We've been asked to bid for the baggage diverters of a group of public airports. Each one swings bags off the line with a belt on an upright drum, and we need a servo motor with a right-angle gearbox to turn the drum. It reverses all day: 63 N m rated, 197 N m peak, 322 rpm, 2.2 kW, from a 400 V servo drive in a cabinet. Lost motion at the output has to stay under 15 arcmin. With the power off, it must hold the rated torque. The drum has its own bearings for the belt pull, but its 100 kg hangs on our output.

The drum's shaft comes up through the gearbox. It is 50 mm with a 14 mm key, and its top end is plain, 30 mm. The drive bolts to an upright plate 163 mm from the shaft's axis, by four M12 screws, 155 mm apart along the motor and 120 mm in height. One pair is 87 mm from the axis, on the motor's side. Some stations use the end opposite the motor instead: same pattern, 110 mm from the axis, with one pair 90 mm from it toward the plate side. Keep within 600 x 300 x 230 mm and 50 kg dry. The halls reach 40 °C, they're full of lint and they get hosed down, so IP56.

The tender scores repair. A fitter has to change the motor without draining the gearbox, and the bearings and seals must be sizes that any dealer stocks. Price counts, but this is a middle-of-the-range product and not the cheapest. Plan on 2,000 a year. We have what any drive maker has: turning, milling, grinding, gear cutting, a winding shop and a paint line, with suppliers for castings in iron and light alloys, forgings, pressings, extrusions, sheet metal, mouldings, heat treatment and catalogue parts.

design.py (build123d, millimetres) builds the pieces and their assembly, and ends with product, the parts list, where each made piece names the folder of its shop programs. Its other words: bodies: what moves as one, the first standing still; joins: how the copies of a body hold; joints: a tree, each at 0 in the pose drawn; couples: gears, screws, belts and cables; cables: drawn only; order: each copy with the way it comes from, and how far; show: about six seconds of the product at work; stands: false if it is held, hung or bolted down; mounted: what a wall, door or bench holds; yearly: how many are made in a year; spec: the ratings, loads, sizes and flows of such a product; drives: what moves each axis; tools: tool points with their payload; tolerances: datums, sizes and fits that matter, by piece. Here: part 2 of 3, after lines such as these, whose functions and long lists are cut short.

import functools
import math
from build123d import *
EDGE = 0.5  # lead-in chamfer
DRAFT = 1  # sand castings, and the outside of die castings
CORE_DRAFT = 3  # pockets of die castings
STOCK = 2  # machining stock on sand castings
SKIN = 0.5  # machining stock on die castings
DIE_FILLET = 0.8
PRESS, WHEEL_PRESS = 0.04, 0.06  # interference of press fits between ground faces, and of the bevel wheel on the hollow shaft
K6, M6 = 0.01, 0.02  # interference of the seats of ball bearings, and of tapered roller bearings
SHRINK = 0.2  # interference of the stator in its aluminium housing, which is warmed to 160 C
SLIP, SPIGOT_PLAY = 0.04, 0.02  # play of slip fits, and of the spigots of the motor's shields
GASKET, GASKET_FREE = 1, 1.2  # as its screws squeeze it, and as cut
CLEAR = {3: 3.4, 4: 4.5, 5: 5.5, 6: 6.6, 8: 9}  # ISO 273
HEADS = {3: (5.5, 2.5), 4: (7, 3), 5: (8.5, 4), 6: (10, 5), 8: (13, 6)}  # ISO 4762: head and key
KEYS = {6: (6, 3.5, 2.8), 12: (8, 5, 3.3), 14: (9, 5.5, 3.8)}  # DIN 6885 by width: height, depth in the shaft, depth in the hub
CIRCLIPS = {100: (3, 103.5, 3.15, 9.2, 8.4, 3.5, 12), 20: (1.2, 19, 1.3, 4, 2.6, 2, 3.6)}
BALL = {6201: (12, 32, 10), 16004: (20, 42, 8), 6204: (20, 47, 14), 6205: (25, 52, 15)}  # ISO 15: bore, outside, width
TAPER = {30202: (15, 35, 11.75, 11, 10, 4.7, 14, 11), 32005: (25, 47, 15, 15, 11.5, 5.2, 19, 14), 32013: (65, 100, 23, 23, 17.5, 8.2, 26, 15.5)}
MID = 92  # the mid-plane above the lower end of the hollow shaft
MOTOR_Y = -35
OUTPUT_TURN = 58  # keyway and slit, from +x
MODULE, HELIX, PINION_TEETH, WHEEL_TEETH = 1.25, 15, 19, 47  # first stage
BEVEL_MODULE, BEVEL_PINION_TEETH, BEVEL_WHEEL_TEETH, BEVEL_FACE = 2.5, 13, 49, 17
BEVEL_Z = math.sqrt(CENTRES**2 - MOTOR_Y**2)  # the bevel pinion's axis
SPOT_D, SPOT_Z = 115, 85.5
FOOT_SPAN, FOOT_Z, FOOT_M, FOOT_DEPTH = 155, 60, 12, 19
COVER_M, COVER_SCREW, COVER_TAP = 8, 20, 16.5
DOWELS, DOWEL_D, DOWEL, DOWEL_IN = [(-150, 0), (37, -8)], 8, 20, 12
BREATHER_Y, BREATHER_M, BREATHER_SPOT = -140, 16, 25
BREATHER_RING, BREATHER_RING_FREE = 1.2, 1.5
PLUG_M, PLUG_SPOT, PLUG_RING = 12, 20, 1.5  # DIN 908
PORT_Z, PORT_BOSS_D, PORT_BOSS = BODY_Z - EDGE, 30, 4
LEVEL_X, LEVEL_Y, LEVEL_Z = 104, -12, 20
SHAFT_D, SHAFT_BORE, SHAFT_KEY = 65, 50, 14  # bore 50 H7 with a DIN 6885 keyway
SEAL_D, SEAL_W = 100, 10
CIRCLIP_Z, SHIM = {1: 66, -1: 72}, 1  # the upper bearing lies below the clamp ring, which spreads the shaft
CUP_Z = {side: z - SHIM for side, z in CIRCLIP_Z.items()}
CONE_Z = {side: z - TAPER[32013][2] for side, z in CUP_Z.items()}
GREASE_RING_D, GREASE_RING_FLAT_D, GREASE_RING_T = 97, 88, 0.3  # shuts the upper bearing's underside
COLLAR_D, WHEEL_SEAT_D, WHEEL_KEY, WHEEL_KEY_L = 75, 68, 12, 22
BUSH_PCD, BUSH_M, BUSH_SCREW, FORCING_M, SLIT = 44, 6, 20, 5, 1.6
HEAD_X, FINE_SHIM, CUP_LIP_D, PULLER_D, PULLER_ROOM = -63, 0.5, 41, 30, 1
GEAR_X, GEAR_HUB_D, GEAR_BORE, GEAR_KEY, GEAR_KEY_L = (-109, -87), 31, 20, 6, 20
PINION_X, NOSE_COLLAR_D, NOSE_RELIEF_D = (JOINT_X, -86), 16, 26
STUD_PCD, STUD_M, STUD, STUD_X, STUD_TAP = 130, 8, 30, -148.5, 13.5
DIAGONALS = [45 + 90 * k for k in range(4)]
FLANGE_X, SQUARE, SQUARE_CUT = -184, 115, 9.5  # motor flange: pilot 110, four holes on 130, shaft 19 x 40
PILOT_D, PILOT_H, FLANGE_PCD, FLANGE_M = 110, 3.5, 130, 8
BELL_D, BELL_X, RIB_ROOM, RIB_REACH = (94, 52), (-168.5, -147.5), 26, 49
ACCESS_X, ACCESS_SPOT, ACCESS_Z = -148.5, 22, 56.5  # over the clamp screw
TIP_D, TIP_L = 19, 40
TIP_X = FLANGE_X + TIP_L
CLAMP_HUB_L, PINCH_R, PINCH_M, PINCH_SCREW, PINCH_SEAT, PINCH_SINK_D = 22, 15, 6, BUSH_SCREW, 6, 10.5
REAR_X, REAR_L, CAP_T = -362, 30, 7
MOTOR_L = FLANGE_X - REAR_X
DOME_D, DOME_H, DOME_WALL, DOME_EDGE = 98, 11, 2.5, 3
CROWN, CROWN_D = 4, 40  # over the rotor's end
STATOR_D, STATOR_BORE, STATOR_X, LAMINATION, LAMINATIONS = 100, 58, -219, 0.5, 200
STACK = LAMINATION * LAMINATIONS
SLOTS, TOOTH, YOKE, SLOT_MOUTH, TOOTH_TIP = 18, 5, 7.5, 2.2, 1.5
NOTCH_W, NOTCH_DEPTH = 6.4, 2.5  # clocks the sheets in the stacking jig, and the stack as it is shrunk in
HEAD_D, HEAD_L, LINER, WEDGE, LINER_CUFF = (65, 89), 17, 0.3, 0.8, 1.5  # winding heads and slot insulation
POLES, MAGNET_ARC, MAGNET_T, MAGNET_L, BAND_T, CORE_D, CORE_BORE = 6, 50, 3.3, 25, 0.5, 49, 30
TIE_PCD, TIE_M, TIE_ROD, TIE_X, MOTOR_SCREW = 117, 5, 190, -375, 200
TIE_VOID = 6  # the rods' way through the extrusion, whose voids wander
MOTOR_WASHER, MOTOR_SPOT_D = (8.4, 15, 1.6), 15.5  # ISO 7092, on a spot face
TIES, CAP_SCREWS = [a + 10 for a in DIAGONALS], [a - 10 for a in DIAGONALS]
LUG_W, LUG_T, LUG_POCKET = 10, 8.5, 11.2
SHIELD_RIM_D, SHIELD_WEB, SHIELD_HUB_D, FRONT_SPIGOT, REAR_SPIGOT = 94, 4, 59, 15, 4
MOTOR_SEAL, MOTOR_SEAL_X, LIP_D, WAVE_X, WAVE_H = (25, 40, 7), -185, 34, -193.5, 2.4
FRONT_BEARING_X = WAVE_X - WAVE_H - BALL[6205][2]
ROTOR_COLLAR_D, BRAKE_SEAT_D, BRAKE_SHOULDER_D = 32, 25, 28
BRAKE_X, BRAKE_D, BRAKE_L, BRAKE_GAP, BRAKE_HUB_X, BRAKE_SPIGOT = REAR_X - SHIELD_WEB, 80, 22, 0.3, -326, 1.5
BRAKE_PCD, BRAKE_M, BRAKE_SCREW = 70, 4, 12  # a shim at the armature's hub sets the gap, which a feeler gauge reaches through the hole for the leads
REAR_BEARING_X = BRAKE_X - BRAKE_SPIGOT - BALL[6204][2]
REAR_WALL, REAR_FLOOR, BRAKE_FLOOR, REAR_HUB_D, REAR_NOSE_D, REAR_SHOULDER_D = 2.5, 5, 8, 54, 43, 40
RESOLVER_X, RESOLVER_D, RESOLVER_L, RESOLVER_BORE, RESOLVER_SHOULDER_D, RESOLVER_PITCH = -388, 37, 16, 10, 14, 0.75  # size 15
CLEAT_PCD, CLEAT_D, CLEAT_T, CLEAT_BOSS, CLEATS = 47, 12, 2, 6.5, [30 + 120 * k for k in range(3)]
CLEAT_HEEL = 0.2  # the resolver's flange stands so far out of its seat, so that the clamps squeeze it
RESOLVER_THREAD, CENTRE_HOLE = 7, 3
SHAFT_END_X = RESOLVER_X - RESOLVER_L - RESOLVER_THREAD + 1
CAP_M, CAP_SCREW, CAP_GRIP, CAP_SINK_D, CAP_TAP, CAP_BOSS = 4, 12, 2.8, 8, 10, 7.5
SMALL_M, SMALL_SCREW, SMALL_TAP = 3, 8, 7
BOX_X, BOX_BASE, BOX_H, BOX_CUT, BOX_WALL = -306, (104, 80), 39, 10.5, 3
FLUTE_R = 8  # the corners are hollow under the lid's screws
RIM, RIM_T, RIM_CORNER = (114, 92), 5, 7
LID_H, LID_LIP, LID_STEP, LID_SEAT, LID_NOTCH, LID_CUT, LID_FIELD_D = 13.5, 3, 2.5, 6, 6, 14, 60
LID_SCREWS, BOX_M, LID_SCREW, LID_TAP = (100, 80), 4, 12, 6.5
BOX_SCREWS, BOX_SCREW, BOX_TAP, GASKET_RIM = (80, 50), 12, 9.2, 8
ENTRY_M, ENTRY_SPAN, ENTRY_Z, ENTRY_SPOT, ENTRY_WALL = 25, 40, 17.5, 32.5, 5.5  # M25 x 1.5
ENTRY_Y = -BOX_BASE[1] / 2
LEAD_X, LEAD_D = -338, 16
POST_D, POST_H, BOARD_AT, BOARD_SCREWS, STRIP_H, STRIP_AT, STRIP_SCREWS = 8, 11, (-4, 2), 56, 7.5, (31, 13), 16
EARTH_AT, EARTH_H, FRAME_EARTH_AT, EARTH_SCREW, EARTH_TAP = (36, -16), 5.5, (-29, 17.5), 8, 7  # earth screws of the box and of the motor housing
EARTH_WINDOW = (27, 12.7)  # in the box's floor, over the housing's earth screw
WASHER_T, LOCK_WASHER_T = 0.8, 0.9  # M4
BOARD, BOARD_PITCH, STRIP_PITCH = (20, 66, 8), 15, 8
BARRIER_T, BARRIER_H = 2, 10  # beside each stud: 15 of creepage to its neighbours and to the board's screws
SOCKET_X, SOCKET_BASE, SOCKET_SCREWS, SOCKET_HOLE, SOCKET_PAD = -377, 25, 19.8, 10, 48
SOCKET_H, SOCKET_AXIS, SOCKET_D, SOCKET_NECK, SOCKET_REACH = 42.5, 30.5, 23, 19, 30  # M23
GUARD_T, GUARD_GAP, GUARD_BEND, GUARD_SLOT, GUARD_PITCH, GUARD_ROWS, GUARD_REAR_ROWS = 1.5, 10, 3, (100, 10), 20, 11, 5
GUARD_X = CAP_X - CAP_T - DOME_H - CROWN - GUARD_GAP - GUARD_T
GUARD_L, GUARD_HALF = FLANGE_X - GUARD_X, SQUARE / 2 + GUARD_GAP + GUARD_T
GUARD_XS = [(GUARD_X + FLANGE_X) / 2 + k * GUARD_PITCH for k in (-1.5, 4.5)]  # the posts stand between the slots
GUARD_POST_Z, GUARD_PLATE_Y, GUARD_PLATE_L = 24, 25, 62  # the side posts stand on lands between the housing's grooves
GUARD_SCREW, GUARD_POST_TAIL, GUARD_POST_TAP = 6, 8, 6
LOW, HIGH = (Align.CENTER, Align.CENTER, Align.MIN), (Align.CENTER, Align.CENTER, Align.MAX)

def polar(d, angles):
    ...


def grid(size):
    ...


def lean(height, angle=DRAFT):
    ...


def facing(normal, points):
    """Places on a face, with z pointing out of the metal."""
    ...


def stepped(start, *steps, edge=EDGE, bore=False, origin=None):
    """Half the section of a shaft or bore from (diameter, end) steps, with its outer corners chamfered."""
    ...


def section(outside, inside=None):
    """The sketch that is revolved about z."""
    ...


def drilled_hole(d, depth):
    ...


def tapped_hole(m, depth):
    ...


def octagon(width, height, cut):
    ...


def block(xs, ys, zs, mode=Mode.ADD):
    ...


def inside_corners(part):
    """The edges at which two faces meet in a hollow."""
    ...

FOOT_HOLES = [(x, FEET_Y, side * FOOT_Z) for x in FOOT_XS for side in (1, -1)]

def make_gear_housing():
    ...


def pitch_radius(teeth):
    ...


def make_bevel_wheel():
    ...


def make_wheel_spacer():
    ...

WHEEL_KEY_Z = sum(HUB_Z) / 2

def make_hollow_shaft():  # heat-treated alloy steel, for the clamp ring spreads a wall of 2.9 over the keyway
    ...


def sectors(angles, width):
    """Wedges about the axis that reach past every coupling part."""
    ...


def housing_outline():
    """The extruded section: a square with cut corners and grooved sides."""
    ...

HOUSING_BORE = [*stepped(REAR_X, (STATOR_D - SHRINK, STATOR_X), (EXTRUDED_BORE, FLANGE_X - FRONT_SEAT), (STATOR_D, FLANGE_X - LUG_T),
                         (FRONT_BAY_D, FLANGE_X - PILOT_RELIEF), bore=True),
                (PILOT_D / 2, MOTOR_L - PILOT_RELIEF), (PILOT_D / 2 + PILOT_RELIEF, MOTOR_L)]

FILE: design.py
BOX_HOLES = [(y, SQUARE / 2, BOX_X - REAR_X + x) for x, y in grid(BOX_SCREWS)]
FRAME_EARTH_HOLE = (FRAME_EARTH_AT[1], SQUARE / 2, BOX_X - REAR_X + FRAME_EARTH_AT[0])


def lugs(width):
    with BuildSketch(mode=Mode.PRIVATE) as plan:
        with PolarLocations(TIE_PCD / 2 - LUG_W / 2, len(TIES), TIES[0]):
            SlotCenterToCenter(LUG_W, width)
    return plan.sketch


def make_motor_housing():
    with BuildPart() as housing:
        with BuildSketch():
            Polygon(*housing_outline(), align=None)
            with Locations(*polar(FLANGE_PCD, DIAGONALS)):
                Circle(CLEAR[FLANGE_M] / 2, mode=Mode.SUBTRACT)
            with Locations(*polar(TIE_PCD, TIES)):
                Circle(TIE_VOID / 2, mode=Mode.SUBTRACT)
        extrude(amount=MOTOR_L)
        revolve(section(HOUSING_BORE), Axis.Z, mode=Mode.SUBTRACT)
        extrude(Plane.XY.offset(MOTOR_L) * lugs(LUG_POCKET), amount=-LUG_T, mode=Mode.SUBTRACT)
        with facing((0, 1, 0), BOX_HOLES):
            tapped_hole(BOX_M, BOX_TAP)
        with facing((0, 1, 0), [(0, SQUARE / 2, LEAD_X - REAR_X)]):
            drilled_hole(LEAD_D, SQUARE / 4)
        with facing((0, 1, 0), [FRAME_EARTH_HOLE]):
            tapped_hole(BOX_M, EARTH_TAP)
        for side in (1, -1):  # the guard's posts
            with facing((side, 0, 0), [(side * SQUARE / 2, GUARD_POST_Z, x - REAR_X) for x in GUARD_XS]):
                tapped_hole(BOX_M, BOX_TAP)
            with facing((0, 1, 0), [(side * GUARD_PLATE_Y, SQUARE / 2, GUARD_XS[1] - REAR_X)]):
                tapped_hole(BOX_M, BOX_TAP)
    return housing.part


FRONT_HUB_Z, FRONT_FLOOR_Z = FRONT_BEARING_X - FLANGE_X, MOTOR_SEAL_X - FLANGE_X
FRONT_BORE = stepped(FRONT_BEARING_X, (BALL[6205][1], WAVE_X), (LIP_D, MOTOR_SEAL_X - MOTOR_SEAL[2]), (MOTOR_SEAL[1], MOTOR_SEAL_X), bore=True, origin=FLANGE_X)


@functools.cache
def front_shield_casting():  # parted at the flange face
    web, wave, seal = FRONT_FLOOR_Z - SHIELD_WEB, WAVE_X - FLANGE_X - SKIN, FRONT_FLOOR_Z - MOTOR_SEAL[2] + SKIN
    pilot, rim, hub, bearing = PILOT_D / 2 + SKIN, STATOR_D / 2 + SKIN, SHIELD_HUB_D / 2, BALL[6205][1] / 2 - SKIN
    with BuildPart() as shield:
        with BuildSketch(Plane.XZ) as half:
            Polygon((bearing, FRONT_HUB_Z), (hub - EDGE, FRONT_HUB_Z), (hub + EDGE, web), (SHIELD_RIM_D / 2 - EDGE, web), (SHIELD_RIM_D / 2, -FRONT_SPIGOT),
                    (rim, -FRONT_SPIGOT), (rim + lean(FRONT_SPIGOT, 2 * DRAFT), 0),
                    (pilot + lean(PILOT_H, CORE_DRAFT), 0), (pilot, PILOT_H), (rim, PILOT_H), (rim - 1.5, FRONT_FLOOR_Z),
                    (MOTOR_SEAL[1] / 2 - SKIN, FRONT_FLOOR_Z), (MOTOR_SEAL[1] / 2 - 2 * SKIN, seal),
                    (LIP_D / 2 - SKIN + 0.2, seal), (LIP_D / 2 - SKIN, wave), (bearing - EDGE, wave), align=None)
            fillet([v for v in half.vertices() if v.Y < 0 and v.X > bearing and v.Y > web - EDGE], DIE_FILLET)
        revolve(axis=Axis.Z)
        with BuildPart():
            extrude(lugs(LUG_W + EDGE), amount=-LUG_T, taper=2 * DRAFT)
            drilled_hole(STATOR_D - 2, LUG_T)
    return shield.part


def make_front_shield():
    with BuildPart() as shield:
        add(front_shield_casting())
        revolve(section(FRONT_BORE), Axis.Z, mode=Mode.SUBTRACT)
        for d, low, high, lead in ((PILOT_D, -SKIN, PILOT_H, 1), (STATOR_D - SPIGOT_PLAY, -LUG_T, -FRONT_SPIGOT, -1)):
            revolve(section([(d / 2, low), (d / 2, high - lead * EDGE), (d / 2 - EDGE, high)], [(SQUARE, low), (SQUARE, high)]), Axis.Z, mode=Mode.SUBTRACT)
        with Locations(*polar(TIE_PCD, TIES)):
            drilled_hole(TIE_M, LUG_T)
    return shield.part


REAR_BORE = stepped(REAR_X - REAR_L, (RESOLVER_D + SLIP, RESOLVER_X), (LIP_D, REAR_BEARING_X - STOCK - 1), (REAR_SHOULDER_D, REAR_BEARING_X),
                    (BALL[6204][1], BRAKE_X), bore=True, origin=REAR_X)
REAR_SPIGOT_D, SOCKET_Z = STATOR_D - SHRINK - SPIGOT_PLAY, SOCKET_X - REAR_X
MOTOR_SEAT_X = REAR_X - REAR_FLOOR + SKIN
SOCKET_HOLES = [(x, SQUARE / 2, SOCKET_Z + z) for x, z in grid((SOCKET_SCREWS, SOCKET_SCREWS))]


def rear_opening(wall, boss):
    """The opening between rear shield and end cap, with a boss at each of the cap's screws."""
    with BuildSketch(mode=Mode.PRIVATE) as plan:
        Polygon(*octagon(SQUARE - 2 * wall, SQUARE - 2 * wall, SQUARE_CUT - wall), align=None)
        x, y = polar(TIE_PCD, CAP_SCREWS)[0]
        with PolarLocations(0, len(CAP_SCREWS)), Locations((x + SQUARE / 2, y)):
            SlotCenterToCenter(SQUARE, boss, mode=Mode.SUBTRACT)
    return plan.sketch


@functools.cache
def rear_shield_casting():
    """Parted at the face that meets the motor housing."""
    wide, rim, hub, nose = SQUARE + 2 * lean(REAR_L), STATOR_D / 2 + SKIN, REAR_HUB_D / 2, REAR_NOSE_D / 2
    bearing, shoulder = BALL[6204][1] / 2 - SKIN, REAR_BEARING_X - REAR_X + SKIN
    back = shoulder - REAR_WALL - SKIN
    with BuildPart() as shield:
        with BuildSketch():
            Polygon(*octagon(wide, wide, SQUARE_CUT + lean(REAR_L) / 2), align=None)
        extrude(amount=-REAR_L, taper=DRAFT)
        with BuildSketch(Plane.XY.offset(-REAR_L), mode=Mode.PRIVATE) as plan:
            add(rear_opening(REAR_WALL, CAP_BOSS))
            with Locations(*[(side * SOCKET_SCREWS / 2, SQUARE + CLEAT_BOSS / 2 + SOCKET_PAD - SQUARE / 2)
                             for side in (1, -1)]):  # ribs for the socket's screws
                SlotCenterToCenter(SQUARE, CLEAT_BOSS, rotation=90, mode=Mode.SUBTRACT)
            fillet(plan.vertices().filter_by(lambda v: max(abs(v.X), abs(v.Y)) > SQUARE / 2 - REAR_WALL - 0.1), 2 * DIE_FILLET)
        with BuildPart(mode=Mode.SUBTRACT) as room:
            extrude(plan.sketch, amount=REAR_L - REAR_FLOOR, taper=DRAFT)
            fillet(room.edges().group_by(Axis.Z)[-1], DIE_FILLET)
        with BuildSketch(Plane.XZ) as half:  # the web for the brake, and the hub for bearing and resolver
            Polygon((0, -REAR_WALL), (SHIELD_RIM_D / 2 + 1, -REAR_WALL), (BRAKE_PCD / 2 + BRAKE_M + 1, -BRAKE_FLOOR),
                    (hub + lean(-back - BRAKE_FLOOR, 2 * DRAFT), -BRAKE_FLOOR), (hub, back),
                    (nose + lean(back + REAR_L, CORE_DRAFT), back), (nose, -REAR_L), (0, -REAR_L), align=None)
            fillet([v for v in half.vertices() if nose < v.X < hub + 1], DIE_FILLET)
        revolve(axis=Axis.Z)
        with Locations(*[(x, y, -REAR_L) for x, y in polar(CLEAT_PCD, CLEATS)]):
            Cone(CLEAT_BOSS / 2, CLEAT_BOSS / 2 + lean(back + REAR_L, 2 * DRAFT), back + REAR_L + 1, align=LOW)
        Cone(rim + lean(REAR_SPIGOT, CORE_DRAFT), rim, REAR_SPIGOT, align=LOW)
        revolve(section([(LIP_D / 2 - SKIN, -REAR_L), (LIP_D / 2 - 2 * SKIN, shoulder), (bearing - SKIN, shoulder), (bearing, SKIN - SHIELD_WEB),
                         ((BRAKE_D + STOCK) / 2, SKIN - SHIELD_WEB), (SHIELD_RIM_D / 2 - EDGE, 0), (SHIELD_RIM_D / 2, REAR_SPIGOT)]), Axis.Z,
                mode=Mode.SUBTRACT)
    return shield.part


def make_rear_shield():
    with BuildPart() as shield:
        add(rear_shield_casting())
        revolve(section(REAR_BORE), Axis.Z, mode=Mode.SUBTRACT)
        spigot = REAR_SPIGOT_D / 2
        revolve(section([(spigot, 0), (spigot, REAR_SPIGOT - EDGE), (spigot - EDGE, REAR_SPIGOT)], [(SQUARE, 0), (SQUARE, REAR_SPIGOT)]), Axis.Z,
                mode=Mode.SUBTRACT)
        drilled_hole(BRAKE_D + STOCK, SHIELD_WEB)
        for d, pcd, angles in ((CLEAR[FLANGE_M], FLANGE_PCD, DIAGONALS), (CLEAR[TIE_M], TIE_PCD, TIES), (CLEAR[BRAKE_M], BRAKE_PCD, DIAGONALS)):
            with Locations(*polar(pcd, angles)):
                drilled_hole(d, BRAKE_FLOOR)
        with facing((0, 0, -1), [(x, y, -REAR_L) for x, y in polar(FLANGE_PCD, DIAGONALS)]):
            drilled_hole(MOTOR_SPOT_D, MOTOR_SEAT_X - REAR_X + REAR_L)
        with facing((0, 0, -1), [(x, y, -REAR_L) for x, y in polar(TIE_PCD, CAP_SCREWS)]):
            tapped_hole(CAP_M, CAP_TAP)
        with facing((0, 0, -1), [(x, y, -REAR_L) for x, y in polar(CLEAT_PCD, CLEATS)]):
            tapped_hole(SMALL_M, SMALL_TAP)
        block((-SOCKET_BASE / 2 - 1, SOCKET_BASE / 2 + 1), (SQUARE / 2, SQUARE), (0, -REAR_L), Mode.SUBTRACT)  # the socket's seat
        with facing((0, 1, 0), SOCKET_HOLES):
            tapped_hole(SMALL_M, SMALL_TAP)
        with facing((0, 1, 0), [(0, SQUARE / 2, SOCKET_Z)]):
            drilled_hole(SOCKET_HOLE, SQUARE / 2 - SOCKET_PAD + STOCK)
    return shield.part


def dome(inset, start):
    """Half the section of the end cap's round part, outside or a wall's thickness in."""
    r, low = DOME_D / 2 - inset, inset - CAP_T - DOME_H
    with BuildSketch(Plane.XZ, mode=Mode.PRIVATE) as half:
        Polygon((0, start), (0, low - CROWN), (CROWN_D / 2, low - CROWN), (r - lean(-CAP_T - low, CORE_DRAFT), low),
                (r + lean(start + CAP_T, CORE_DRAFT), start), align=None)
        fillet(half.vertices().sort_by(Axis.X)[-2], DOME_EDGE - inset / 2)
    return half.sketch


@functools.cache
def end_cap_casting():
    with BuildPart() as cap:
        with BuildSketch():
            Polygon(*octagon(SQUARE, SQUARE, SQUARE_CUT), align=None)
        extrude(amount=-CAP_T, taper=2 * DRAFT)
        revolve(dome(0, -CAP_T), Axis.Z)
        fillet(inside_corners(cap.part), 2 * DIE_FILLET)
        revolve(dome(DOME_WALL, 0), Axis.Z, mode=Mode.SUBTRACT)
        with BuildPart(mode=Mode.SUBTRACT) as room:
            extrude(rear_opening(REAR_WALL, CAP_SINK_D + 2 * STOCK), amount=DOME_WALL + SKIN - CAP_T, taper=CORE_DRAFT)
            fillet(room.edges().group_by(Axis.Z)[0], DIE_FILLET)
    return cap.part


def make_end_cap():
    with BuildPart() as cap:
        add(end_cap_casting())
        with Locations(*polar(TIE_PCD, CAP_SCREWS)):
            drilled_hole(CLEAR[CAP_M], CAP_T)
            with Locations((0, 0, -CAP_GRIP)):
                drilled_hole(CAP_SINK_D, CAP_T)
    return cap.part


def make_cap_gasket():
    with BuildPart() as gasket:
        with BuildSketch():
            Polygon(*octagon(SQUARE - EDGE, SQUARE - EDGE, SQUARE_CUT), align=None)
            add(rear_opening(REAR_WALL + 2 * GASKET, CAP_SINK_D + 2 * STOCK), mode=Mode.SUBTRACT)
            with Locations(*polar(TIE_PCD, CAP_SCREWS)):
                Circle(CLEAR[CAP_M] / 2, mode=Mode.SUBTRACT)
        extrude(amount=GASKET_FREE)
    return gasket.part


def slot_outline(inset, front):
    """The stator slot on +x, between teeth of even width; its corners in turn. Front is its inset at the mouth."""
    half = math.pi / SLOTS
    width = lambda x: x * math.tan(half) - (TOOTH / 2 + inset) / math.cos(half)
    x0, x1 = STATOR_BORE / 2 + TOOTH_TIP + front, STATOR_D / 2 - YOKE - inset
    return [(x0, -width(x0)), (x1, -width(x1)), (x1, width(x1)), (x0, width(x0))]


def slot(inset=0.0, front=0.0):
    with BuildSketch(mode=Mode.PRIVATE) as plan:
        Polygon(*slot_outline(inset, front), align=None)
        fillet(plan.vertices().group_by(Axis.X)[-1], TOOTH_TIP - inset)
    return plan.sketch


def make_lamination():
    with BuildPart() as sheet:
        with BuildSketch():
            Circle(STATOR_D / 2)
            Circle(STATOR_BORE / 2, mode=Mode.SUBTRACT)
            with PolarLocations(0, SLOTS):
                add(slot(), mode=Mode.SUBTRACT)
            with PolarLocations(STATOR_BORE / 2, SLOTS):
                Rectangle(4 * TOOTH_TIP, SLOT_MOUTH, mode=Mode.SUBTRACT)
            with Locations((0, STATOR_D / 2)):  # behind a tooth, where the yoke can spare it
                Rectangle(NOTCH_W, 2 * NOTCH_DEPTH, mode=Mode.SUBTRACT)
        extrude(amount=LAMINATION)
    return sheet.part


REAR_CLIP_X = REAR_BEARING_X - CIRCLIPS[20][0]
ROTOR_SHAFT = stepped(SHAFT_END_X, (RESOLVER_BORE, RESOLVER_X), (RESOLVER_SHOULDER_D, REAR_CLIP_X - STOCK),
                      (BALL[6204][0] + K6, REAR_BEARING_X + BALL[6204][2]), (BRAKE_SEAT_D, BRAKE_HUB_X + FINE_SHIM),
                      (BRAKE_SHOULDER_D, STATOR_X - STACK), (CORE_BORE + PRESS, STATOR_X), (ROTOR_COLLAR_D, FRONT_BEARING_X),
                      (BALL[6205][0] + K6, FLANGE_X), (TIP_D, TIP_X))
ROTOR_CORE = stepped(0, (CORE_D, STACK)), stepped(0, (CORE_BORE, STACK), bore=True, edge=2 * EDGE)


def make_rotor_shaft():
    with BuildPart() as shaft:
        revolve(section(ROTOR_SHAFT), Axis.Z)
        with BuildSketch(Plane.XY.offset(REAR_CLIP_X - SHAFT_END_X)):
            Circle(BALL[6204][0])
            Circle(CIRCLIPS[20][1] / 2, mode=Mode.SUBTRACT)
        extrude(amount=CIRCLIPS[20][2], mode=Mode.SUBTRACT)
        for side, z in ((-1, 0), (1, TIP_X - SHAFT_END_X)):  # centre holes
            with facing((0, 0, side), [(0, 0, z)]):
                Cone(0, lean(CENTRE_HOLE, 30), CENTRE_HOLE, align=HIGH, mode=Mode.SUBTRACT)
    return shaft.part


def make_rotor_core():
    with BuildPart() as core:
        revolve(section(*ROTOR_CORE), Axis.Z)
    return core.part


def guard_block(inset):
    """The guard's outside, or its inside a sheet's thickness in; both reach past its open top and front."""
    side = GUARD_HALF - inset
    with BuildPart(mode=Mode.PRIVATE) as body:
        block((-side, side), (-side, SQUARE - inset), (inset, GUARD_L + SQUARE - inset))
        fillet(body.edges(), GUARD_BEND - inset)
    return body.part


def make_motor_guard():  # its origin is the outside of its rear wall
    middle = (SQUARE / 2 - GUARD_HALF) / 2
    with BuildPart() as guard:
        add(guard_block(0))
        block((-SQUARE, SQUARE), (SQUARE / 2, 2 * SQUARE), (-1, 2 * GUARD_L), Mode.SUBTRACT)
        block((-SQUARE, SQUARE), (-SQUARE, SQUARE), (GUARD_L, 2 * GUARD_L), Mode.SUBTRACT)
        add(guard_block(GUARD_T), mode=Mode.SUBTRACT)
        for plane, at, rows, both in ((Plane.YZ, (middle, GUARD_L / 2), GUARD_ROWS, True), (Plane.XZ, (0, GUARD_L / 2), GUARD_ROWS, False),
                                      (Plane.XY, (0, middle), GUARD_REAR_ROWS, False)):  # sides, underside, rear
            with BuildSketch(plane):
                with Locations(at), GridLocations(1, GUARD_PITCH, 1, rows):
                    SlotOverall(*GUARD_SLOT)
            extrude(amount=SQUARE, both=both, mode=Mode.SUBTRACT)
        for side in (1, -1):
            with facing((side, 0, 0), [(side * GUARD_HALF, GUARD_POST_Z, x - GUARD_X) for x in GUARD_XS]):
                drilled_hole(CLEAR[BOX_M], 2 * GUARD_T)
    return guard.part


def make_guard_plate():
    with BuildPart() as plate:
        with BuildSketch():
            RectangleRounded(GUARD_PLATE_L, 2 * GUARD_HALF, GUARD_BEND)
            with GridLocations(GUARD_PITCH, 1, 2, 1):
                SlotOverall(*GUARD_SLOT, rotation=90, mode=Mode.SUBTRACT)
            with Locations((0, GUARD_PLATE_Y), (0, -GUARD_PLATE_Y)):
                Circle(CLEAR[BOX_M] / 2, mode=Mode.SUBTRACT)
        extrude(amount=GUARD_T)
    return plate.part


# ================================================================ Terminal box: origin in the middle of its base
BOX_ROOM = (BOX_BASE[0] - 2 * BOX_WALL + 2, BOX_BASE[1] - 2 * BOX_WALL + 2)
BOARD_POSTS = [(BOARD_AT[0], BOARD_AT[1] + side * BOARD_SCREWS / 2) for side in (1, -1)]
STRIP_POSTS = [(STRIP_AT[0] + side * STRIP_SCREWS / 2, STRIP_AT[1]) for side in (1, -1)]
ENTRIES = [(side * ENTRY_SPAN / 2, ENTRY_Y, ENTRY_Z) for side in (-1, 1)]
STRIP_M = 2.5
EARTH_WINDOW_AT = (FRAME_EARTH_AT[0] + EARTH_WINDOW[0] / 2, FRAME_EARTH_AT[1])


def box_mouth():
    with BuildSketch(mode=Mode.PRIVATE) as plan:
        Polygon(*octagon(*BOX_ROOM, BOX_CUT), align=None)
        fillet(plan.vertices(), BOX_WALL)
    return plan.sketch


def box_outline(more):
    """The box's plan, so much outside its base."""
    with BuildSketch(mode=Mode.PRIVATE) as plan:
        Rectangle(*(v + 2 * more for v in BOX_BASE))
        with Locations(*grid(BOX_BASE)):
            Circle(FLUTE_R - more, mode=Mode.SUBTRACT)
        fillet(plan.vertices(), BOX_WALL / 2 + more)
    return plan.sketch


@functools.cache
def box_casting():
    """Parted at the rim."""
    with BuildPart() as box:
        extrude(Plane.XY.offset(BOX_H) * box_outline(lean(BOX_H, 1.5 * DRAFT)), amount=-BOX_H, taper=1.5 * DRAFT)
        with BuildSketch(Plane.XY.offset(BOX_H)):
            RectangleRounded(*RIM, RIM_CORNER)
        extrude(amount=-RIM_T, taper=CORE_DRAFT)
        with Locations(*[(x, y, BOX_H - RIM_T) for x, y in grid(LID_SCREWS)]):
            Cone(BOX_M, BOX_M + 1, RIM_T, align=HIGH)
        with BuildPart(mode=Mode.SUBTRACT) as room:
            extrude(Plane.XY.offset(BOX_H) * box_mouth(), amount=BOX_WALL - BOX_H, taper=1.5 * DRAFT)
            fillet(room.edges().group_by(Axis.Z)[0], BOX_WALL / 3)
            with BuildSketch(Plane.XY.offset(BOX_WALL - 1)):  # a thicker wall for the entries' threads
                with Locations((0, ENTRY_Y)):
                    RectangleRounded(ENTRY_SPAN + ENTRY_SPOT, 2 * ENTRY_WALL + 1, BOX_WALL)
            extrude(amount=BOX_H, taper=1.5 * DRAFT, mode=Mode.SUBTRACT)
            for height, posts in ((POST_H, BOARD_POSTS), (STRIP_H, STRIP_POSTS), (EARTH_H, [EARTH_AT])):
                with Locations(*posts):
                    Cone(POST_D / 2 + lean(height, CORE_DRAFT), POST_D / 2, height, align=LOW, mode=Mode.SUBTRACT)
    return box.part


def make_terminal_box():
    with BuildPart() as box:
        add(box_casting())
        with Locations(*[(x, y, BOX_H) for x, y in grid(LID_SCREWS)]):
            tapped_hole(BOX_M, LID_TAP)
        with facing((0, -1, 0), ENTRIES):
            Cylinder(ENTRY_SPOT / 2, BOX_WALL, align=LOW, mode=Mode.SUBTRACT)
            drilled_hole(ENTRY_M, ENTRY_WALL + 1)
        with Locations(*[(x, y, BOX_WALL) for x, y in grid(BOX_SCREWS)]):
            drilled_hole(CLEAR[BOX_M], BOX_WALL)
        with Locations((LEAD_X - BOX_X, 0, BOX_WALL)):
            drilled_hole(LEAD_D, BOX_WALL)
        with BuildSketch():
            with Locations(EARTH_WINDOW_AT):
                SlotCenterToCenter(*EARTH_WINDOW)
        extrude(amount=BOX_WALL, mode=Mode.SUBTRACT)
        for m, posts in ((BOX_M, [*BOARD_POSTS, EARTH_AT]), (STRIP_M, STRIP_POSTS)):
            with Locations(*[(x, y, POST_H) for x, y in posts]):
                drilled_hole(m, POST_H)
    return box.part


@functools.cache
def lid_casting():
    with BuildPart() as lid:
        with BuildSketch():
            RectangleRounded(*RIM, RIM_CORNER)
        extrude(amount=LID_LIP, taper=CORE_DRAFT)
        fillet(lid.edges().group_by(Axis.Z)[-1], LID_LIP / 2)
        with BuildSketch(Plane.XY.offset(LID_LIP)):
            RectangleRounded(*(v - 2 * LID_STEP for v in RIM), RIM_CORNER - LID_STEP)
        extrude(amount=LID_H - LID_LIP, taper=CORE_DRAFT)
        fillet(lid.edges().group_by(Axis.Z)[-1], LID_STEP)
        with BuildSketch(Plane.XY.offset(LID_SEAT)):  # notches for the screws' heads
            with Locations(*grid([v + 2 * LID_NOTCH for v in LID_SCREWS])):
                RectangleRounded(4 * LID_NOTCH - 2, 4 * LID_NOTCH - 2, LID_NOTCH - 1)
        extrude(amount=LID_H, taper=-2 * CORE_DRAFT, mode=Mode.SUBTRACT)
        with Locations((0, 0, LID_H)):  # the field for the maker's name
            Cone(LID_FIELD_D / 2 - EDGE, LID_FIELD_D / 2, EDGE, align=HIGH, mode=Mode.SUBTRACT)
        with BuildPart(mode=Mode.SUBTRACT) as room:
            with BuildSketch() as plan:
                Polygon(*octagon(BOX_ROOM[0] + BOX_WALL, BOX_ROOM[1] + BOX_WALL, LID_CUT), align=None)
                fillet(plan.vertices(), BOX_WALL)
            extrude(amount=LID_H - BOX_WALL, taper=CORE_DRAFT)
            fillet(room.edges().group_by(Axis.Z)[-1], BOX_WALL / 2)
    return lid.part


def make_box_lid():
    with BuildPart() as lid:
        add(lid_casting())
        with Locations(*[(x, y, LID_SEAT) for x, y in grid(LID_SCREWS)]):
            drilled_hole(CLEAR[BOX_M], LID_SEAT)
    return lid.part


def make_lid_gasket():
    with BuildPart() as gasket:
        with BuildSketch():
            RectangleRounded(RIM[0] - EDGE, RIM[1] - EDGE, RIM_CORNER)
            add(box_mouth(), mode=Mode.SUBTRACT)
            with Locations(*grid(LID_SCREWS)):
                Circle(CLEAR[BOX_M] / 2, mode=Mode.SUBTRACT)
        extrude(amount=GASKET_FREE)
    return gasket.part

def make_box_gasket():  # a frame, with a pad under each screw
    with BuildPart() as gasket:
        with BuildSketch():
            add(box_outline(-EDGE / 2))
            with Locations(*grid(BOX_SCREWS)):
                Circle(CLEAR[BOX_M] / 2, mode=Mode.SUBTRACT)
            RectangleRounded(BOX_BASE[0] - 2 * GASKET_RIM, BOX_SCREWS[1] - GASKET_RIM, BOX_WALL, mode=Mode.SUBTRACT)
            RectangleRounded(BOX_SCREWS[0] - GASKET_RIM, BOX_BASE[1] - 2 * GASKET_RIM, BOX_WALL, mode=Mode.SUBTRACT)
        extrude(amount=GASKET_FREE)
    return gasket.part


# ================================================================ Bought parts
def make_cap_screw(m, length):  # ISO 4762
    head, key = HEADS[m]
    with BuildPart() as screw:
        revolve(section([(m / 2 - 0.12 * min(m, 5), -length), (m / 2, 0.12 * min(m, 5) - length), (m / 2, 0), (head / 2, 0), (head / 2, 0.9 * m),
                         (head / 2 - 0.1 * m, m)]), Axis.Z)
        with BuildSketch(Plane.XY.offset(m)):
            RegularPolygon(key / 2, 6, major_radius=False)
        extrude(amount=-0.55 * m, mode=Mode.SUBTRACT)
    return screw.part


def make_pan_screw(m, length):  # ISO 7045
    head, high = {2.5: (5, 2.1), 3: (5.6, 2.4), 4: (8, 3.1)}[m]
    with BuildPart() as screw:
        Cylinder(head / 2, high, align=LOW)
        fillet(screw.edges().group_by(Axis.Z)[-1], high / 2)
        revolve(section([(0.38 * m, -length), (m / 2, 0.12 * m - length), (m / 2, 0)]), Axis.Z)
        with BuildSketch(Plane.XY.offset(high)):
            Rectangle(m, m / 5)
            Rectangle(m / 5, m)
        extrude(amount=-0.55 * high, mode=Mode.SUBTRACT)
    return screw.part


def hexagon(across, low, high):
    """A hexagon with its corners turned off at both ends."""
    r, cut = across / 2, 0.06 * across
    with BuildPart(mode=Mode.PRIVATE) as body:
        with BuildSketch(Plane.XY.offset(low)):
            RegularPolygon(r, 6, major_radius=False)
        extrude(amount=high - low)
        revolve(section([(0.97 * r, low), (1.18 * r, low + cut), (1.18 * r, high - cut), (0.97 * r, high)]), Axis.Z, mode=Mode.INTERSECT)
    return body.part


def make_nut(m, across, high):
    with BuildPart() as nut:
        add(hexagon(across, 0, high))
        Cylinder(m / 2, high, align=LOW, mode=Mode.SUBTRACT)
    return nut.part


def make_guard_post():  # its origin is the face that it stands on
    with BuildPart() as post:
        add(hexagon(7, 0, GUARD_GAP))
        Cylinder(BOX_M / 2, GUARD_POST_TAIL, align=HIGH)
        with Locations((0, 0, GUARD_GAP)):
            drilled_hole(BOX_M, GUARD_POST_TAP)
    return post.part


def make_ring(bore, outside, high):  # shims, washers and sealing rings
    with BuildPart() as ring:
        Cylinder(outside / 2, high, align=LOW)
        Cylinder(bore / 2, high, align=LOW, mode=Mode.SUBTRACT)
    return ring.part


def make_pin(d, start, end):  # dowels and studs
    with BuildPart() as pin:
        revolve(section(stepped(start, (d, end), origin=0, edge=d / 10)), Axis.Z)
    return pin.part


def make_key(width, length):  # DIN 6885 A
    with BuildPart() as key:
        with BuildSketch():
            SlotOverall(length, width)
        extrude(amount=KEYS[width][0])
        chamfer(key.edges().group_by(Axis.Z)[0] + key.edges().group_by(Axis.Z)[-1], 0.3)
    return key.part


def make_lock_washer():  # DIN 127 B, M4, pressed flat
    with BuildPart() as washer:
        add(make_ring(4.1, 7.6, LOCK_WASHER_T))
        block((0, BOX_M), (-0.25, 0.25), (0, LOCK_WASHER_T), Mode.SUBTRACT)
    return washer.part


def make_bore_circlip(d):  # DIN 472, as it sits in its groove
    thick, groove, _, lug, back, hole, gap = CIRCLIPS[d]
    with BuildPart() as ring:
        with BuildSketch():
            Circle(groove / 2)
            with Locations((0, -0.2 * back)):
                Circle(groove / 2 - 0.8 * back, mode=Mode.SUBTRACT)
            with Locations((0, -groove / 2)):
                RectangleRounded(gap + 4 * hole, 2 * lug, 1)
            Circle(groove / 2, mode=Mode.INTERSECT)
            Rectangle(gap, groove, align=(Align.CENTER, Align.MAX), mode=Mode.SUBTRACT)
            with Locations(*[(side * (gap / 2 + hole), lug - hole - groove / 2) for side in (1, -1)]):
                Circle(hole / 2, mode=Mode.SUBTRACT)
        extrude(amount=thick)
    return ring.part


def make_shaft_circlip(d):  # DIN 471
    thick, groove, _, lug, back, hole, gap = CIRCLIPS[d]
    with BuildPart() as ring:
        with BuildSketch():
            with Locations((0, 0.2 * back)):
                Circle(groove / 2 + 0.8 * back)
            with Locations((0, -groove / 2)):
                RectangleRounded(gap + 4 * hole, 2 * lug, 1)
            Circle(groove / 2 + lug, mode=Mode.INTERSECT)
            Circle(groove / 2, mode=Mode.SUBTRACT)
            Rectangle(gap, groove, align=(Align.CENTER, Align.MAX), mode=Mode.SUBTRACT)
            with Locations(*[(side * (gap / 2 + hole), -groove / 2 - hole / 2) for side in (1, -1)]):
                Circle(hole / 2, mode=Mode.SUBTRACT)
        extrude(amount=thick)
    return ring.part


def make_ball_bearing(size, outer):
    bore, outside, width = BALL[size]
    land, ball = bore / 2 + 0.15 * (outside - bore), 0.14 * (outside - bore)
    with BuildPart() as ring:
        with Locations((0, 0, width / 2)):
            if outer:  # with its shields and the track of its balls
                revolve(section(stepped(0, (outside, width)), [(land + 0.05, 0), (land + 0.05, width)]), Axis.Z)
                Torus((bore + outside) / 4, ball)
            else:
                revolve(section([(land, 0), (land, width)], stepped(0, (bore, width), bore=True)), Axis.Z)
                Torus((bore + outside) / 4, ball + 0.03, mode=Mode.SUBTRACT)
        if outer:
            with Locations((0, 0, width), (0, 0, 0.3)):
                drilled_hole(outside - 0.25 * (outside - bore), 0.3)
    return ring.part


def roller_cone(size):
    """Where the rollers' cones meet, how far their middles are from there, and their own half angle."""
    bore, outside, width, cone, _, roller, _, tilt = TAPER[size]
    along = (bore + outside) / 4 / math.sin(math.radians(tilt))
    return width - 0.53 * cone - along * math.cos(math.radians(tilt)), along, math.degrees(math.atan(roller / 2 / along))


def make_bearing_cup(size):  # its back is on z = 0
    _, outside, _, _, cup, _, _, tilt = TAPER[size]
    apex, _, half = roller_cone(size)
    with BuildPart() as ring:
        revolve(section(stepped(0, (outside, cup)), [(lean(z - apex, tilt + half) + 0.04, z) for z in (0, cup)]), Axis.Z)
    return ring.part


def make_bearing_cone(size):  # with rollers and cage
    bore, outside, width, cone, _, roller, count, tilt = TAPER[size]
    apex, along, half = roller_cone(size)
    low, high, long = width - 0.87 * cone, width - 0.19 * cone, 0.68 * cone
    r_low, r_high = (lean(z - apex, tilt - half) + 0.05 for z in (low, high))
    cage, flare = (bore + outside) / 4 + 0.2 * roller, lean(0.41 * cone, tilt)
    with BuildPart() as ring:
        with Locations((0, 0, (low + high) / 2)):
            Cone(cage - flare, cage + flare, 0.82 * cone)
            Cone(cage - flare - 0.12 * roller, cage + flare - 0.12 * roller, 0.82 * cone, mode=Mode.SUBTRACT)
        with PolarLocations(0, count), Locations(Pos(0, 0, apex) * Rot(0, tilt, 0) * Pos(0, 0, along)):
            Cone(lean(along - long / 2, half), lean(along + long / 2, half), long)
        ribs = [(r_low + 0.12 * roller, width - cone), (r_low + 0.12 * roller, low), (r_low, low), (r_high, high), (r_high + 0.35 * roller, high),
                (r_high + 0.35 * roller, width)]
        revolve(section(ribs, stepped(width - cone, (bore, width), bore=True, origin=0)), Axis.Z)
    return ring.part


def make_grease_ring():  # clamped behind the cone, its rim runs on the cup's face; its origin is the cup's back
    width, cup, t = TAPER[32013][2], TAPER[32013][4] + 0.05, GREASE_RING_T
    bore, flat, rim, knee = SHAFT_D / 2 + 0.05, GREASE_RING_FLAT_D / 2, GREASE_RING_D / 2, (width + cup) / 2
    with BuildPart() as ring:
        revolve(section([(bore, width + t), (flat + t / 3, width + t), (rim + t, knee + t / 2), (rim + t, cup)],
                        [(bore, width), (flat, width), (rim, knee), (rim, cup)]), Axis.Z)
    return ring.part


def make_shaft_seal(bore, outside, width):  # DIN 3760 AS: the air side is on z = 0
    r, room = bore / 2, (outside - bore) / 2
    case = [(r + room - 0.5, 0), (r + room, 0.1 * width), (r + room, 0.9 * width), (r + room - 0.5, width), (r + room - 1.5, width),
            (r + room - 1.5, 0.28 * width)]
    shares = ((0.3, 0.28), (0.26, 0.42), (0.38, 0.6), (0.38, 0.8), (0.3, 0.95), (0.23, 0.95), (0, 0.72), (0.18, 0.3), (0, 0.12), (0, 0.06), (0.16, 0.08),
              (0.2, 0))
    lip = [(r + a * width, b * width) for a, b in shares]
    with BuildPart() as seal:
        revolve(section(case, lip[::-1]), Axis.Z)
        if room > width:  # moulded rings on a wide face
            with BuildSketch():
                for share in (0.8, 0.6, 0.4):
                    Circle(r + share * room + 0.3)
                    Circle(r + share * room - 0.3, mode=Mode.SUBTRACT)
            extrude(amount=0.3, mode=Mode.SUBTRACT)
    return seal.part


def make_wave_washer():
    thick = 0.6
    wave = (WAVE_H - thick) / 2
    rims = [Edge.make_spline([(*polar(d, [a])[0], wave + wave * math.cos(math.radians(3 * a))) for a in range(0, 360, 10)], periodic=True)
            for d in (43.5, 51.6)]
    with BuildPart() as washer:
        extrude(Face.make_surface_from_curves(*rims), amount=thick, dir=(0, 0, 1))
    return washer.part


def make_screw_plug():  # DIN 908 M12 x 1.5
    with BuildPart() as plug:
        revolve(section([(5, -12), (PLUG_M / 2, -11), (PLUG_M / 2, 0), (8.5, 0), (8.5, 2.5), (8, 3)]), Axis.Z)
        with BuildSketch(Plane.XY.offset(3)):
            RegularPolygon(3, 6, major_radius=False)
        extrude(amount=-7, mode=Mode.SUBTRACT)
    return plug.part


def make_thread_plug():  # keeps paint out of a foot hole
    with BuildPart() as plug:
        revolve(section([(5, -10), (FOOT_M / 2, -9), (FOOT_M / 2, -1), (FOOT_M / 2 + EDGE, -EDGE)]), Axis.Z)
        with BuildSketch():
            RegularPolygon(1.5, 6, major_radius=False)
        extrude(amount=-4, mode=Mode.SUBTRACT)
    return plug.part


def make_breather():
    with BuildPart() as breather:
        revolve(section([(7, -10), (BREATHER_M / 2, -9), (BREATHER_M / 2, 0), (11.5, 0), (11.5, 3), (11, 3.5), (7, 3.5), (7, 14), (8.3, 14), (8.3, 20),
                         (7.5, 20.8)]), Axis.Z)
        add(hexagon(16, 3, 9.5))
        with Locations((0, 0, 14)), PolarLocations(8.3, 30):
            Cylinder(0.45, 5.5, align=LOW)
        with Locations((0, 0, 13)):  # the air leaves by cross holes under the valve ring
            drilled_hole(6, 23)
        with Locations(Location((0, 0, 12), (90, 0, 0))):
            Cylinder(1, BREATHER_M, mode=Mode.SUBTRACT)
    return breather.part


def make_breather_valve():
    with BuildPart() as ring:
        add(make_ring(14, 19.5, 4))
        fillet(ring.edges().filter_by(GeomType.CIRCLE).group_by(SortBy.RADIUS)[-1], 1.5)
    return ring.part


def make_winding():  # its origin is the stack's rear face
    with BuildPart() as winding:
        for start in (-HEAD_L, STACK + 2):
            with BuildPart() as head:
                with Locations((0, 0, start)):
                    add(make_ring(*HEAD_D, HEAD_L - 2))
                fillet(head.edges().filter_by(GeomType.CIRCLE), 4)
        with BuildSketch(Plane.XY.offset(-HEAD_L / 2)):
            with PolarLocations(0, SLOTS):
                add(slot(LINER, WEDGE))
        extrude(amount=STACK + HEAD_L)
    return winding.part


def make_slot_liner():  # open at the slot's mouth, where the coils go in
    with BuildPart() as liner:
        with BuildSketch(Plane.XY.offset(-LINER_CUFF)):
            add(slot(0.02, 0.02))
            add(slot(LINER), mode=Mode.SUBTRACT)
        extrude(amount=STACK + 2 * LINER_CUFF)
    return liner.part


def make_slot_wedge():  # shuts the liner over the coil
    with BuildPart() as wedge:
        with BuildSketch(Plane.XY.offset(-LINER_CUFF)):
            add(slot(LINER + 0.02, 0.02))
            add(slot(LINER, WEDGE), mode=Mode.SUBTRACT)
        extrude(amount=STACK + 2 * LINER_CUFF)
    return wedge.part


def make_thermistor():
    with BuildPart() as bead:
        Box(4, 7, 2, align=LOW)
        fillet(bead.edges().group_by(Axis.Z)[-1], 0.8)
    return bead.part


def make_magnet():
    with BuildPart() as magnet:
        with BuildSketch():
            Circle(CORE_D / 2 + MAGNET_T)
            Circle(CORE_D / 2 + 0.02, mode=Mode.SUBTRACT)
            add(sectors([0], MAGNET_ARC), mode=Mode.INTERSECT)
        extrude(amount=MAGNET_L)
    return magnet.part


def make_brake_body():  # its origin is the face on the rear shield
    with BuildPart() as body:
        outside = stepped(-BRAKE_SPIGOT, (BALL[6204][1] - 0.1, 0), (BRAKE_D, BRAKE_L), origin=0)
        revolve(section(outside, stepped(-BRAKE_SPIGOT, (REAR_SHOULDER_D, BRAKE_L), bore=True, origin=0)), Axis.Z)
        with Locations((0, 0, BRAKE_L - 1)):  # the potted coil between the poles
            add(make_ring(52, 64, 1), mode=Mode.SUBTRACT)
        with facing((0, 0, -1), [(x, y, 0) for x, y in polar(BRAKE_PCD, DIAGONALS)]):
            drilled_hole(BRAKE_M, BRAKE_SCREW)
    return body.part


def make_brake_armature():
    start, end = BRAKE_L + BRAKE_GAP, BRAKE_HUB_X - BRAKE_X
    with BuildPart() as armature:
        revolve(section(stepped(start, (72, start + 4), (36, end), origin=0), stepped(start, (BRAKE_SEAT_D - PRESS, end), bore=True, origin=0)), Axis.Z)
    return armature.part


def make_resolver_stator():  # its origin is the servo flange's face
    collar = RESOLVER_X - REAR_X + REAR_L + CLEAT_HEEL
    with BuildPart() as stator:
        revolve(section(stepped(-RESOLVER_L, (LIP_D, -collar), (RESOLVER_D, 0), origin=0, edge=0.3), stepped(-RESOLVER_L, (21, 0), bore=True, origin=0)),
                Axis.Z)
    return stator.part


def make_resolver_clamp():  # it bridges from the resolver's flange to its heel, on +x
    with BuildPart() as clamp:
        with Locations((0, 0, -CLEAT_HEEL)):
            add(make_ring(3.2, CLEAT_D, CLEAT_T + CLEAT_HEEL))
        block((-CLEAT_D, 1.8), (-CLEAT_D, CLEAT_D), (-CLEAT_HEEL, 0), Mode.SUBTRACT)
    return clamp.part


def make_resolver_rotor():
    with BuildPart() as rotor:
        revolve(section(stepped(-RESOLVER_L, (20.4, 0), origin=0), stepped(-RESOLVER_L, (RESOLVER_BORE + 0.02, 0), bore=True, origin=0)), Axis.Z)
    return rotor.part


def make_socket_elbow():  # its mouth faces -y
    neck = Plane(origin=(0, 0, SOCKET_AXIS), z_dir=(0, -1, 0))
    with BuildPart() as elbow:
        with BuildSketch():
            RectangleRounded(SOCKET_BASE, SOCKET_BASE, 2)
            with Locations(*grid((SOCKET_SCREWS, SOCKET_SCREWS))):
                Circle(1.6, mode=Mode.SUBTRACT)
        extrude(amount=3)
        Cylinder(10, SOCKET_AXIS, align=LOW)
        with BuildSketch(Plane.XY.offset(SOCKET_AXIS - 12)):
            Rectangle(SOCKET_BASE - 1, SOCKET_BASE - 1)
            with Locations(*grid((SOCKET_BASE + 1, SOCKET_BASE + 1))):
                Circle(8.2, mode=Mode.SUBTRACT)
        extrude(amount=SOCKET_H - SOCKET_AXIS + 12)
        with Locations(neck):
            Cylinder(9.8, SOCKET_NECK, align=LOW)
            with Locations((0, 0, SOCKET_NECK - 4)):
                Cylinder(11, 3, align=LOW)
            Cylinder(5.5, SOCKET_NECK, align=LOW, mode=Mode.SUBTRACT)
        Cylinder(7.2, SOCKET_AXIS + 8, align=LOW, mode=Mode.SUBTRACT)
        with Locations(*[(x, y, SOCKET_H) for x, y in grid((SOCKET_SCREWS, SOCKET_SCREWS))]):  # flutes over the screws
            drilled_hole(6, SOCKET_H - 3)
    return elbow.part


def make_socket_sleeve():
    with BuildPart() as sleeve:
        revolve(section(stepped(SOCKET_NECK, (SOCKET_D, SOCKET_REACH), origin=0),
                        stepped(SOCKET_NECK, (18, SOCKET_NECK + 1), (20.8, SOCKET_REACH), bore=True, origin=0, edge=0.2)), Axis.Z)
    return sleeve.part


def make_socket_insert():
    with BuildPart() as insert:
        with Locations((0, 0, SOCKET_NECK + 1)):
            Cylinder(10.4, 2, align=LOW)
            with Locations(*polar(13, range(0, 360, 40)), *polar(5, range(0, 360, 120))):
                Cylinder(0.5, 8, align=LOW)
    return insert.part


def make_lead_bush(hole, length):  # lines a hole that leads pass
    with BuildPart() as bush:
        outside = stepped(-length, (hole, 0), (hole + 2, 1.5), origin=0, edge=0.3)
        revolve(section(outside, stepped(-length, (hole - 3, 1.5), bore=True, origin=0)), Axis.Z)
    return bush.part


def make_entry_plug():
    with BuildPart() as plug:
        revolve(section([(11.5, -8), (ENTRY_M / 2, -7), (ENTRY_M / 2, 0), (16, 0), (16, 2.5), (15, 3.5)]), Axis.Z)
        add(hexagon(26, 2, 10))
        with BuildSketch(Plane.XY.offset(10)):
            RegularPolygon(5, 6, major_radius=False, rotation=15)
        extrude(amount=-7, mode=Mode.SUBTRACT)
    return plug.part


def make_reducer():  # M25 to M20
    with BuildPart() as ring:
        revolve(section([(11.5, -7), (ENTRY_M / 2, -6), (ENTRY_M / 2, 0), (14, 0), (14, 4)], [(10, -7), (10, 4)]), Axis.Z)
        with PolarLocations(14, 48):
            Cylinder(0.5, 4, align=LOW)
    return ring.part


def make_conduit_fitting():
    with BuildPart() as fitting:
        revolve(section([(9, -9), (10, -8), (10, 0), (11.5, 0), (11.5, 2)]), Axis.Z)
        for across, start, end in ((23, 0, 12), (27, 12, 31)):
            with BuildSketch(Plane.XY.offset(start)):
                RegularPolygon(across / 2, 8, major_radius=False, rotation=10)
            extrude(amount=end - start)
        with Locations(Location((0, 0, 12), (0, 0, 150))):  # the hump of its conduit clip
            Box(15.5, 9, 19, align=(Align.MIN, Align.CENTER, Align.MIN))
        revolve(section([(7.5, -9), (7.5, 13), (10.5, 13), (10.5, 31)]), Axis.Z, mode=Mode.SUBTRACT)
        with Locations(Location((0, 0, 31), (0, 0, 125))):  # the slots of its conduit clip
            Box(34, 1.2, 8, align=HIGH, mode=Mode.SUBTRACT)
    return fitting.part


STUDS = [(0, k * BOARD_PITCH) for k in (-1, 0, 1)]
STUD_SEAT, STUD_TOP = BOARD[2] + 2, BOARD[2] + 10
EYE_D, EYE_HOLE, EYE_T, EYE_NECK, BARREL_D, BARREL_L, SLEEVE_D, SLEEVE_L = 8.5, 4.3, 0.8, 7.8, 4, 4.8, 4.9, 10.5


def make_terminal_board():
    with BuildPart() as board:
        with BuildSketch():
            RectangleRounded(*BOARD[:2], 3)
        extrude(amount=BOARD[2])
        with Locations((0, 0, BOARD[2])), GridLocations(1, BOARD_PITCH, 1, len(STUDS) + 1):
            Box(BOARD[0], BARRIER_T, BARRIER_H, align=LOW)
        with Locations(*[(0, side * BOARD_SCREWS / 2, BOARD[2]) for side in (1, -1)]):
            drilled_hole(CLEAR[BOX_M], BOARD[2])
            drilled_hole(8.5, BOARD[2] / 2)
        with Locations(*[(x, y, BOARD[2]) for x, y in STUDS]):
            drilled_hole(BOX_M, BOARD[2] / 2)
    return board.part


def make_terminal_stud():
    with BuildPart() as stud:
        revolve(section(stepped(BOARD[2] / 2, (BOX_M, BOARD[2]), (9, STUD_SEAT), (BOX_M, STUD_TOP), origin=0, edge=0.3)), Axis.Z)
    return stud.part


def make_ring_terminal():  # the lead leaves along +x
    with BuildPart() as terminal:
        with BuildSketch():
            Circle(EYE_D / 2)
            with Locations((EYE_NECK / 2 - 0.1, 0)):
                Rectangle(EYE_NECK - 0.2, 0.85 * BARREL_D)
            Circle(EYE_HOLE / 2, mode=Mode.SUBTRACT)
        extrude(amount=EYE_T)
        with BuildSketch(Plane.YZ.offset(EYE_NECK - EYE_T)):
            with Locations((0, BARREL_D / 2)):
                Circle(BARREL_D / 2)
                Circle(BARREL_D / 2 - EYE_T, mode=Mode.SUBTRACT)
        extrude(amount=BARREL_L)
    return terminal.part


def make_ring_terminal_sleeve():
    with BuildPart() as sleeve:
        with BuildSketch(Plane.YZ.offset(EYE_NECK)):
            with Locations((0, BARREL_D / 2)):
                Circle(SLEEVE_D / 2)
                Circle(BARREL_D / 2 + 0.03, mode=Mode.SUBTRACT)
        extrude(amount=SLEEVE_L)
        fillet(sleeve.edges().filter_by(GeomType.CIRCLE).group_by(Axis.X)[-1].sort_by(SortBy.RADIUS)[-1], 0.2)
    return sleeve.part


def make_terminal_strip():
    with BuildPart() as strip:
        Box(29, 5, 2.5, align=LOW)
        with GridLocations(STRIP_PITCH, 1, 4, 1):
            Box(STRIP_PITCH - 1, 16.5, 6.4, align=LOW)
            with Locations((0, -4.2), (0, 4.2)):
                Cylinder(3, 13, align=LOW)
            with Locations((0, -4.2, 13), (0, 4.2, 13)):
                drilled_hole(4.5, 2)
            with Locations(Location((0, 0, 3.4), (90, 0, 0))):
                Cylinder(1.4, 16.5, mode=Mode.SUBTRACT)
        with Locations(*[(side * STRIP_SCREWS / 2, 0, 13) for side in (1, -1)]):
            drilled_hole(2.7, 13)
            drilled_hole(5.2, 13 - 6.4)
    return strip.part


# ================================================================ Places
def along(x, y=MOTOR_Y, z=0, turn=0):
    """On an axis parallel to the motor, z pointing to the gearbox."""
    return Location(Plane(origin=(x, y, MID + z), x_dir=(0, 1, 0), z_dir=(1, 0, 0))) * Rot(0, 0, turn)


def against(x, y=MOTOR_Y, z=0, turn=0):
    """The same, z pointing to the motor's rear."""
    return along(x, y, z, turn) * Rot(180, 0, 0)


def round_motor(x, pcd, angles, place=against):
    return [place(x, MOTOR_Y + y, z) for y, z in polar(pcd, angles)]


def upright(z, turn=0, flip=False):
    """On the output axis."""
    return Location((0, 0, MID + z), (0, 0, turn)) * Rot(180 * flip, 0, 0)


def in_box(x, y, z):
    return Location((BOX_X + x, MOTOR_Y + y, MID + SQUARE / 2 + GASKET + z))


def keyed(d, width):
    return Pos(d / 2 - KEYS[width][1], 0, 0) * Rot(0, 90, 0)


OUTWARD = Rot(90, 0, 0)  # z toward -y
# Each gear is turned so that its teeth mesh with those of the one that it drives.
WHEEL_TURN = OUTPUT_TURN + 180
BEVEL_TURN = (-90 - 180 / BEVEL_PINION_TEETH - OUTPUT_TURN * BEVEL_WHEEL_TEETH / BEVEL_PINION_TEETH) % 360
CENTRE_LINE = math.degrees(math.atan2(BEVEL_Z, -MOTOR_Y))
FACE_OFFSET = 360 * (sum(GEAR_X) - sum(PINION_X)) / 2 * math.tan(math.radians(HELIX)) / (2 * math.pi * pitch_radius(PINION_TEETH))
INPUT_TURN = CENTRE_LINE + 180 / PINION_TEETH - (BEVEL_TURN - CENTRE_LINE - 180) * WHEEL_TEETH / PINION_TEETH - FACE_OFFSET
PINCH_TURN = math.degrees(math.asin(2 * PINCH_R / (RIB_REACH + ACCESS_Z)))  # so turned, the clamp screw looks through the middle of the plug's hole
SOCKET_AT = Location((SOCKET_X, MOTOR_Y, MID + SQUARE / 2))
SOCKET_MOUTH = SOCKET_AT * Pos(0, 0, SOCKET_AXIS) * OUTWARD
BOARD_PLACE, LID_Z = in_box(*BOARD_AT, POST_H), BOX_H + GASKET
SENSOR_X, SENSOR_TURN = STATOR_X - STACK - HEAD_L / 2 - 1, 104
PORTS = [Pos(0, BREATHER_Y, MID - PORT_Z) * Rot(180, 0, 0), Pos(LEVEL_X, LEVEL_Y, MID + LEVEL_Z) * Rot(0, 90, 0), Pos(ACCESS_X, MOTOR_Y, MID + ACCESS_Z)]
SIDES = (1, -1)
STUD_PLACES = [BOARD_PLACE * Location((x, y, STUD_SEAT), (0, 0, 180)) for x, y in STUDS]
EARTHS = [in_box(*EARTH_AT, EARTH_H) * Rot(0, 0, 180), in_box(*FRAME_EARTH_AT, -GASKET)]
EYES = [*STUD_PLACES, *(place * Pos(0, 0, WASHER_T) for place in EARTHS)]
CLEAT_PLACES = [against(REAR_X - REAR_L - CLEAT_HEEL, turn=angle) * Pos(CLEAT_PCD / 2, 0) for angle in CLEATS]
GUARD_POSTS = [*[Pos(x, MOTOR_Y + side * SQUARE / 2, MID + GUARD_POST_Z) * Rot(-90 * side, 0, 0) for side in SIDES for x in GUARD_XS],
               *[Pos(GUARD_XS[1], MOTOR_Y + side * GUARD_PLATE_Y, MID + SQUARE / 2) for side in SIDES]]

if __name__ == "__main__":
    lamination, liner, wedge, magnet = make_lamination(), make_slot_liner(), make_slot_wedge(), make_magnet()
    stud, eye, motor_washer = make_terminal_stud(), make_ring_terminal(), make_ring(*MOTOR_WASHER)
    output_cone, output_cup, output_shim = make_bearing_cone(32013), make_bearing_cup(32013), make_ring(90, SEAL_D - 0.2, SHIM)
    output_circlip, output_seal = make_bore_circlip(SEAL_D), make_shaft_seal(SHAFT_D, SEAL_D, SEAL_W)
    bush_screw, cover_screw, motor_screw = make_cap_screw(BUSH_M, BUSH_SCREW), make_cap_screw(COVER_M, COVER_SCREW), make_cap_screw(FLANGE_M, MOTOR_SCREW)
    tie_rod, tie_nut, sleeve = make_pin(TIE_M, -TIE_ROD, 0), make_nut(TIE_M, 8, 4.7), make_ring_terminal_sleeve()
    m4_screw, m3_screw = make_cap_screw(CAP_M, CAP_SCREW), make_cap_screw(SMALL_M, SMALL_SCREW)
    pan_screw, strip_screw = make_pan_screw(BOX_M, LID_SCREW), make_pan_screw(STRIP_M, 12)
    dowel, adapter_stud, adapter_nut, terminal_nut = make_pin(DOWEL_D, 0, DOWEL), make_pin(STUD_M, -STUD, 0), make_nut(STUD_M, 13, 6.8), make_nut(BOX_M, 7, 3.2)
    plug, plug_ring, thread_plug, cleat = make_screw_plug(), make_ring(PLUG_M + 0.2, 16, PLUG_RING), make_thread_plug(), make_resolver_clamp()
    lock_washer, earth_washer, earth_screw = make_lock_washer(), make_ring(4.3, 9, WASHER_T), make_pan_screw(BOX_M, EARTH_SCREW)
    guard_post, guard_screw = make_guard_post(), make_pan_screw(BOX_M, GUARD_SCREW)
    assembly = Compound(children=[
        upright(0) * make_gear_housing(),  # Gear housing-1
        *[Pos(x, y, MID + z) * OUTWARD * thread_plug for x, y, z in FOOT_HOLES],  # Thread plug
        Pos(0, BREATHER_Y, MID + PORT_Z + (BREATHER_RING - BREATHER_RING_FREE) / 2) * make_ring(BREATHER_M + 0.2, 24, BREATHER_RING_FREE),  # Breather ring-1
        Pos(0, BREATHER_Y, MID + PORT_Z + BREATHER_RING) * make_breather(),  # Breather-1
        Pos(0, BREATHER_Y, MID + PORT_Z + BREATHER_RING + 10) * make_breather_valve(),  # Breather valve-1
        *[port * plug_ring for port in PORTS],  # Plug ring
        *[port * Pos(0, 0, PLUG_RING) * plug for port in PORTS],  # Screw plug
        upright(0, OUTPUT_TURN) * make_hollow_shaft(),  # Hollow shaft-1
        upright(BEVEL_Z, WHEEL_TURN) * make_bevel_wheel(),  # Bevel wheel-1
        upright(WHEEL_KEY_Z, WHEEL_TURN) * keyed(WHEEL_SEAT_D, WHEEL_KEY) * make_key(WHEEL_KEY, WHEEL_KEY_L),  # Bevel wheel key-1
        upright(-CONE_Z[-1]) * make_wheel_spacer(),  # Wheel spacer-1
        upright(CUP_Z[1], 0, True) * make_grease_ring(),  # Grease ring-1
        *[upright(side * CUP_Z[side], 0, side > 0) * output_cone for side in SIDES],  # Output bearing cone
        *[upright(side * CUP_Z[side], 0, side > 0) * output_cup for side in SIDES],  # Output bearing cup
        *[upright(side * CUP_Z[side], 0, side < 0) * output_shim for side in SIDES],  # Output shim
        *[upright(side * CIRCLIP_Z[side], 0, side < 0) * output_circlip for side in SIDES],  # Output circlip
        *[upright(side * SPOT_Z, 0, side > 0) * output_seal for side in SIDES],  # Output seal
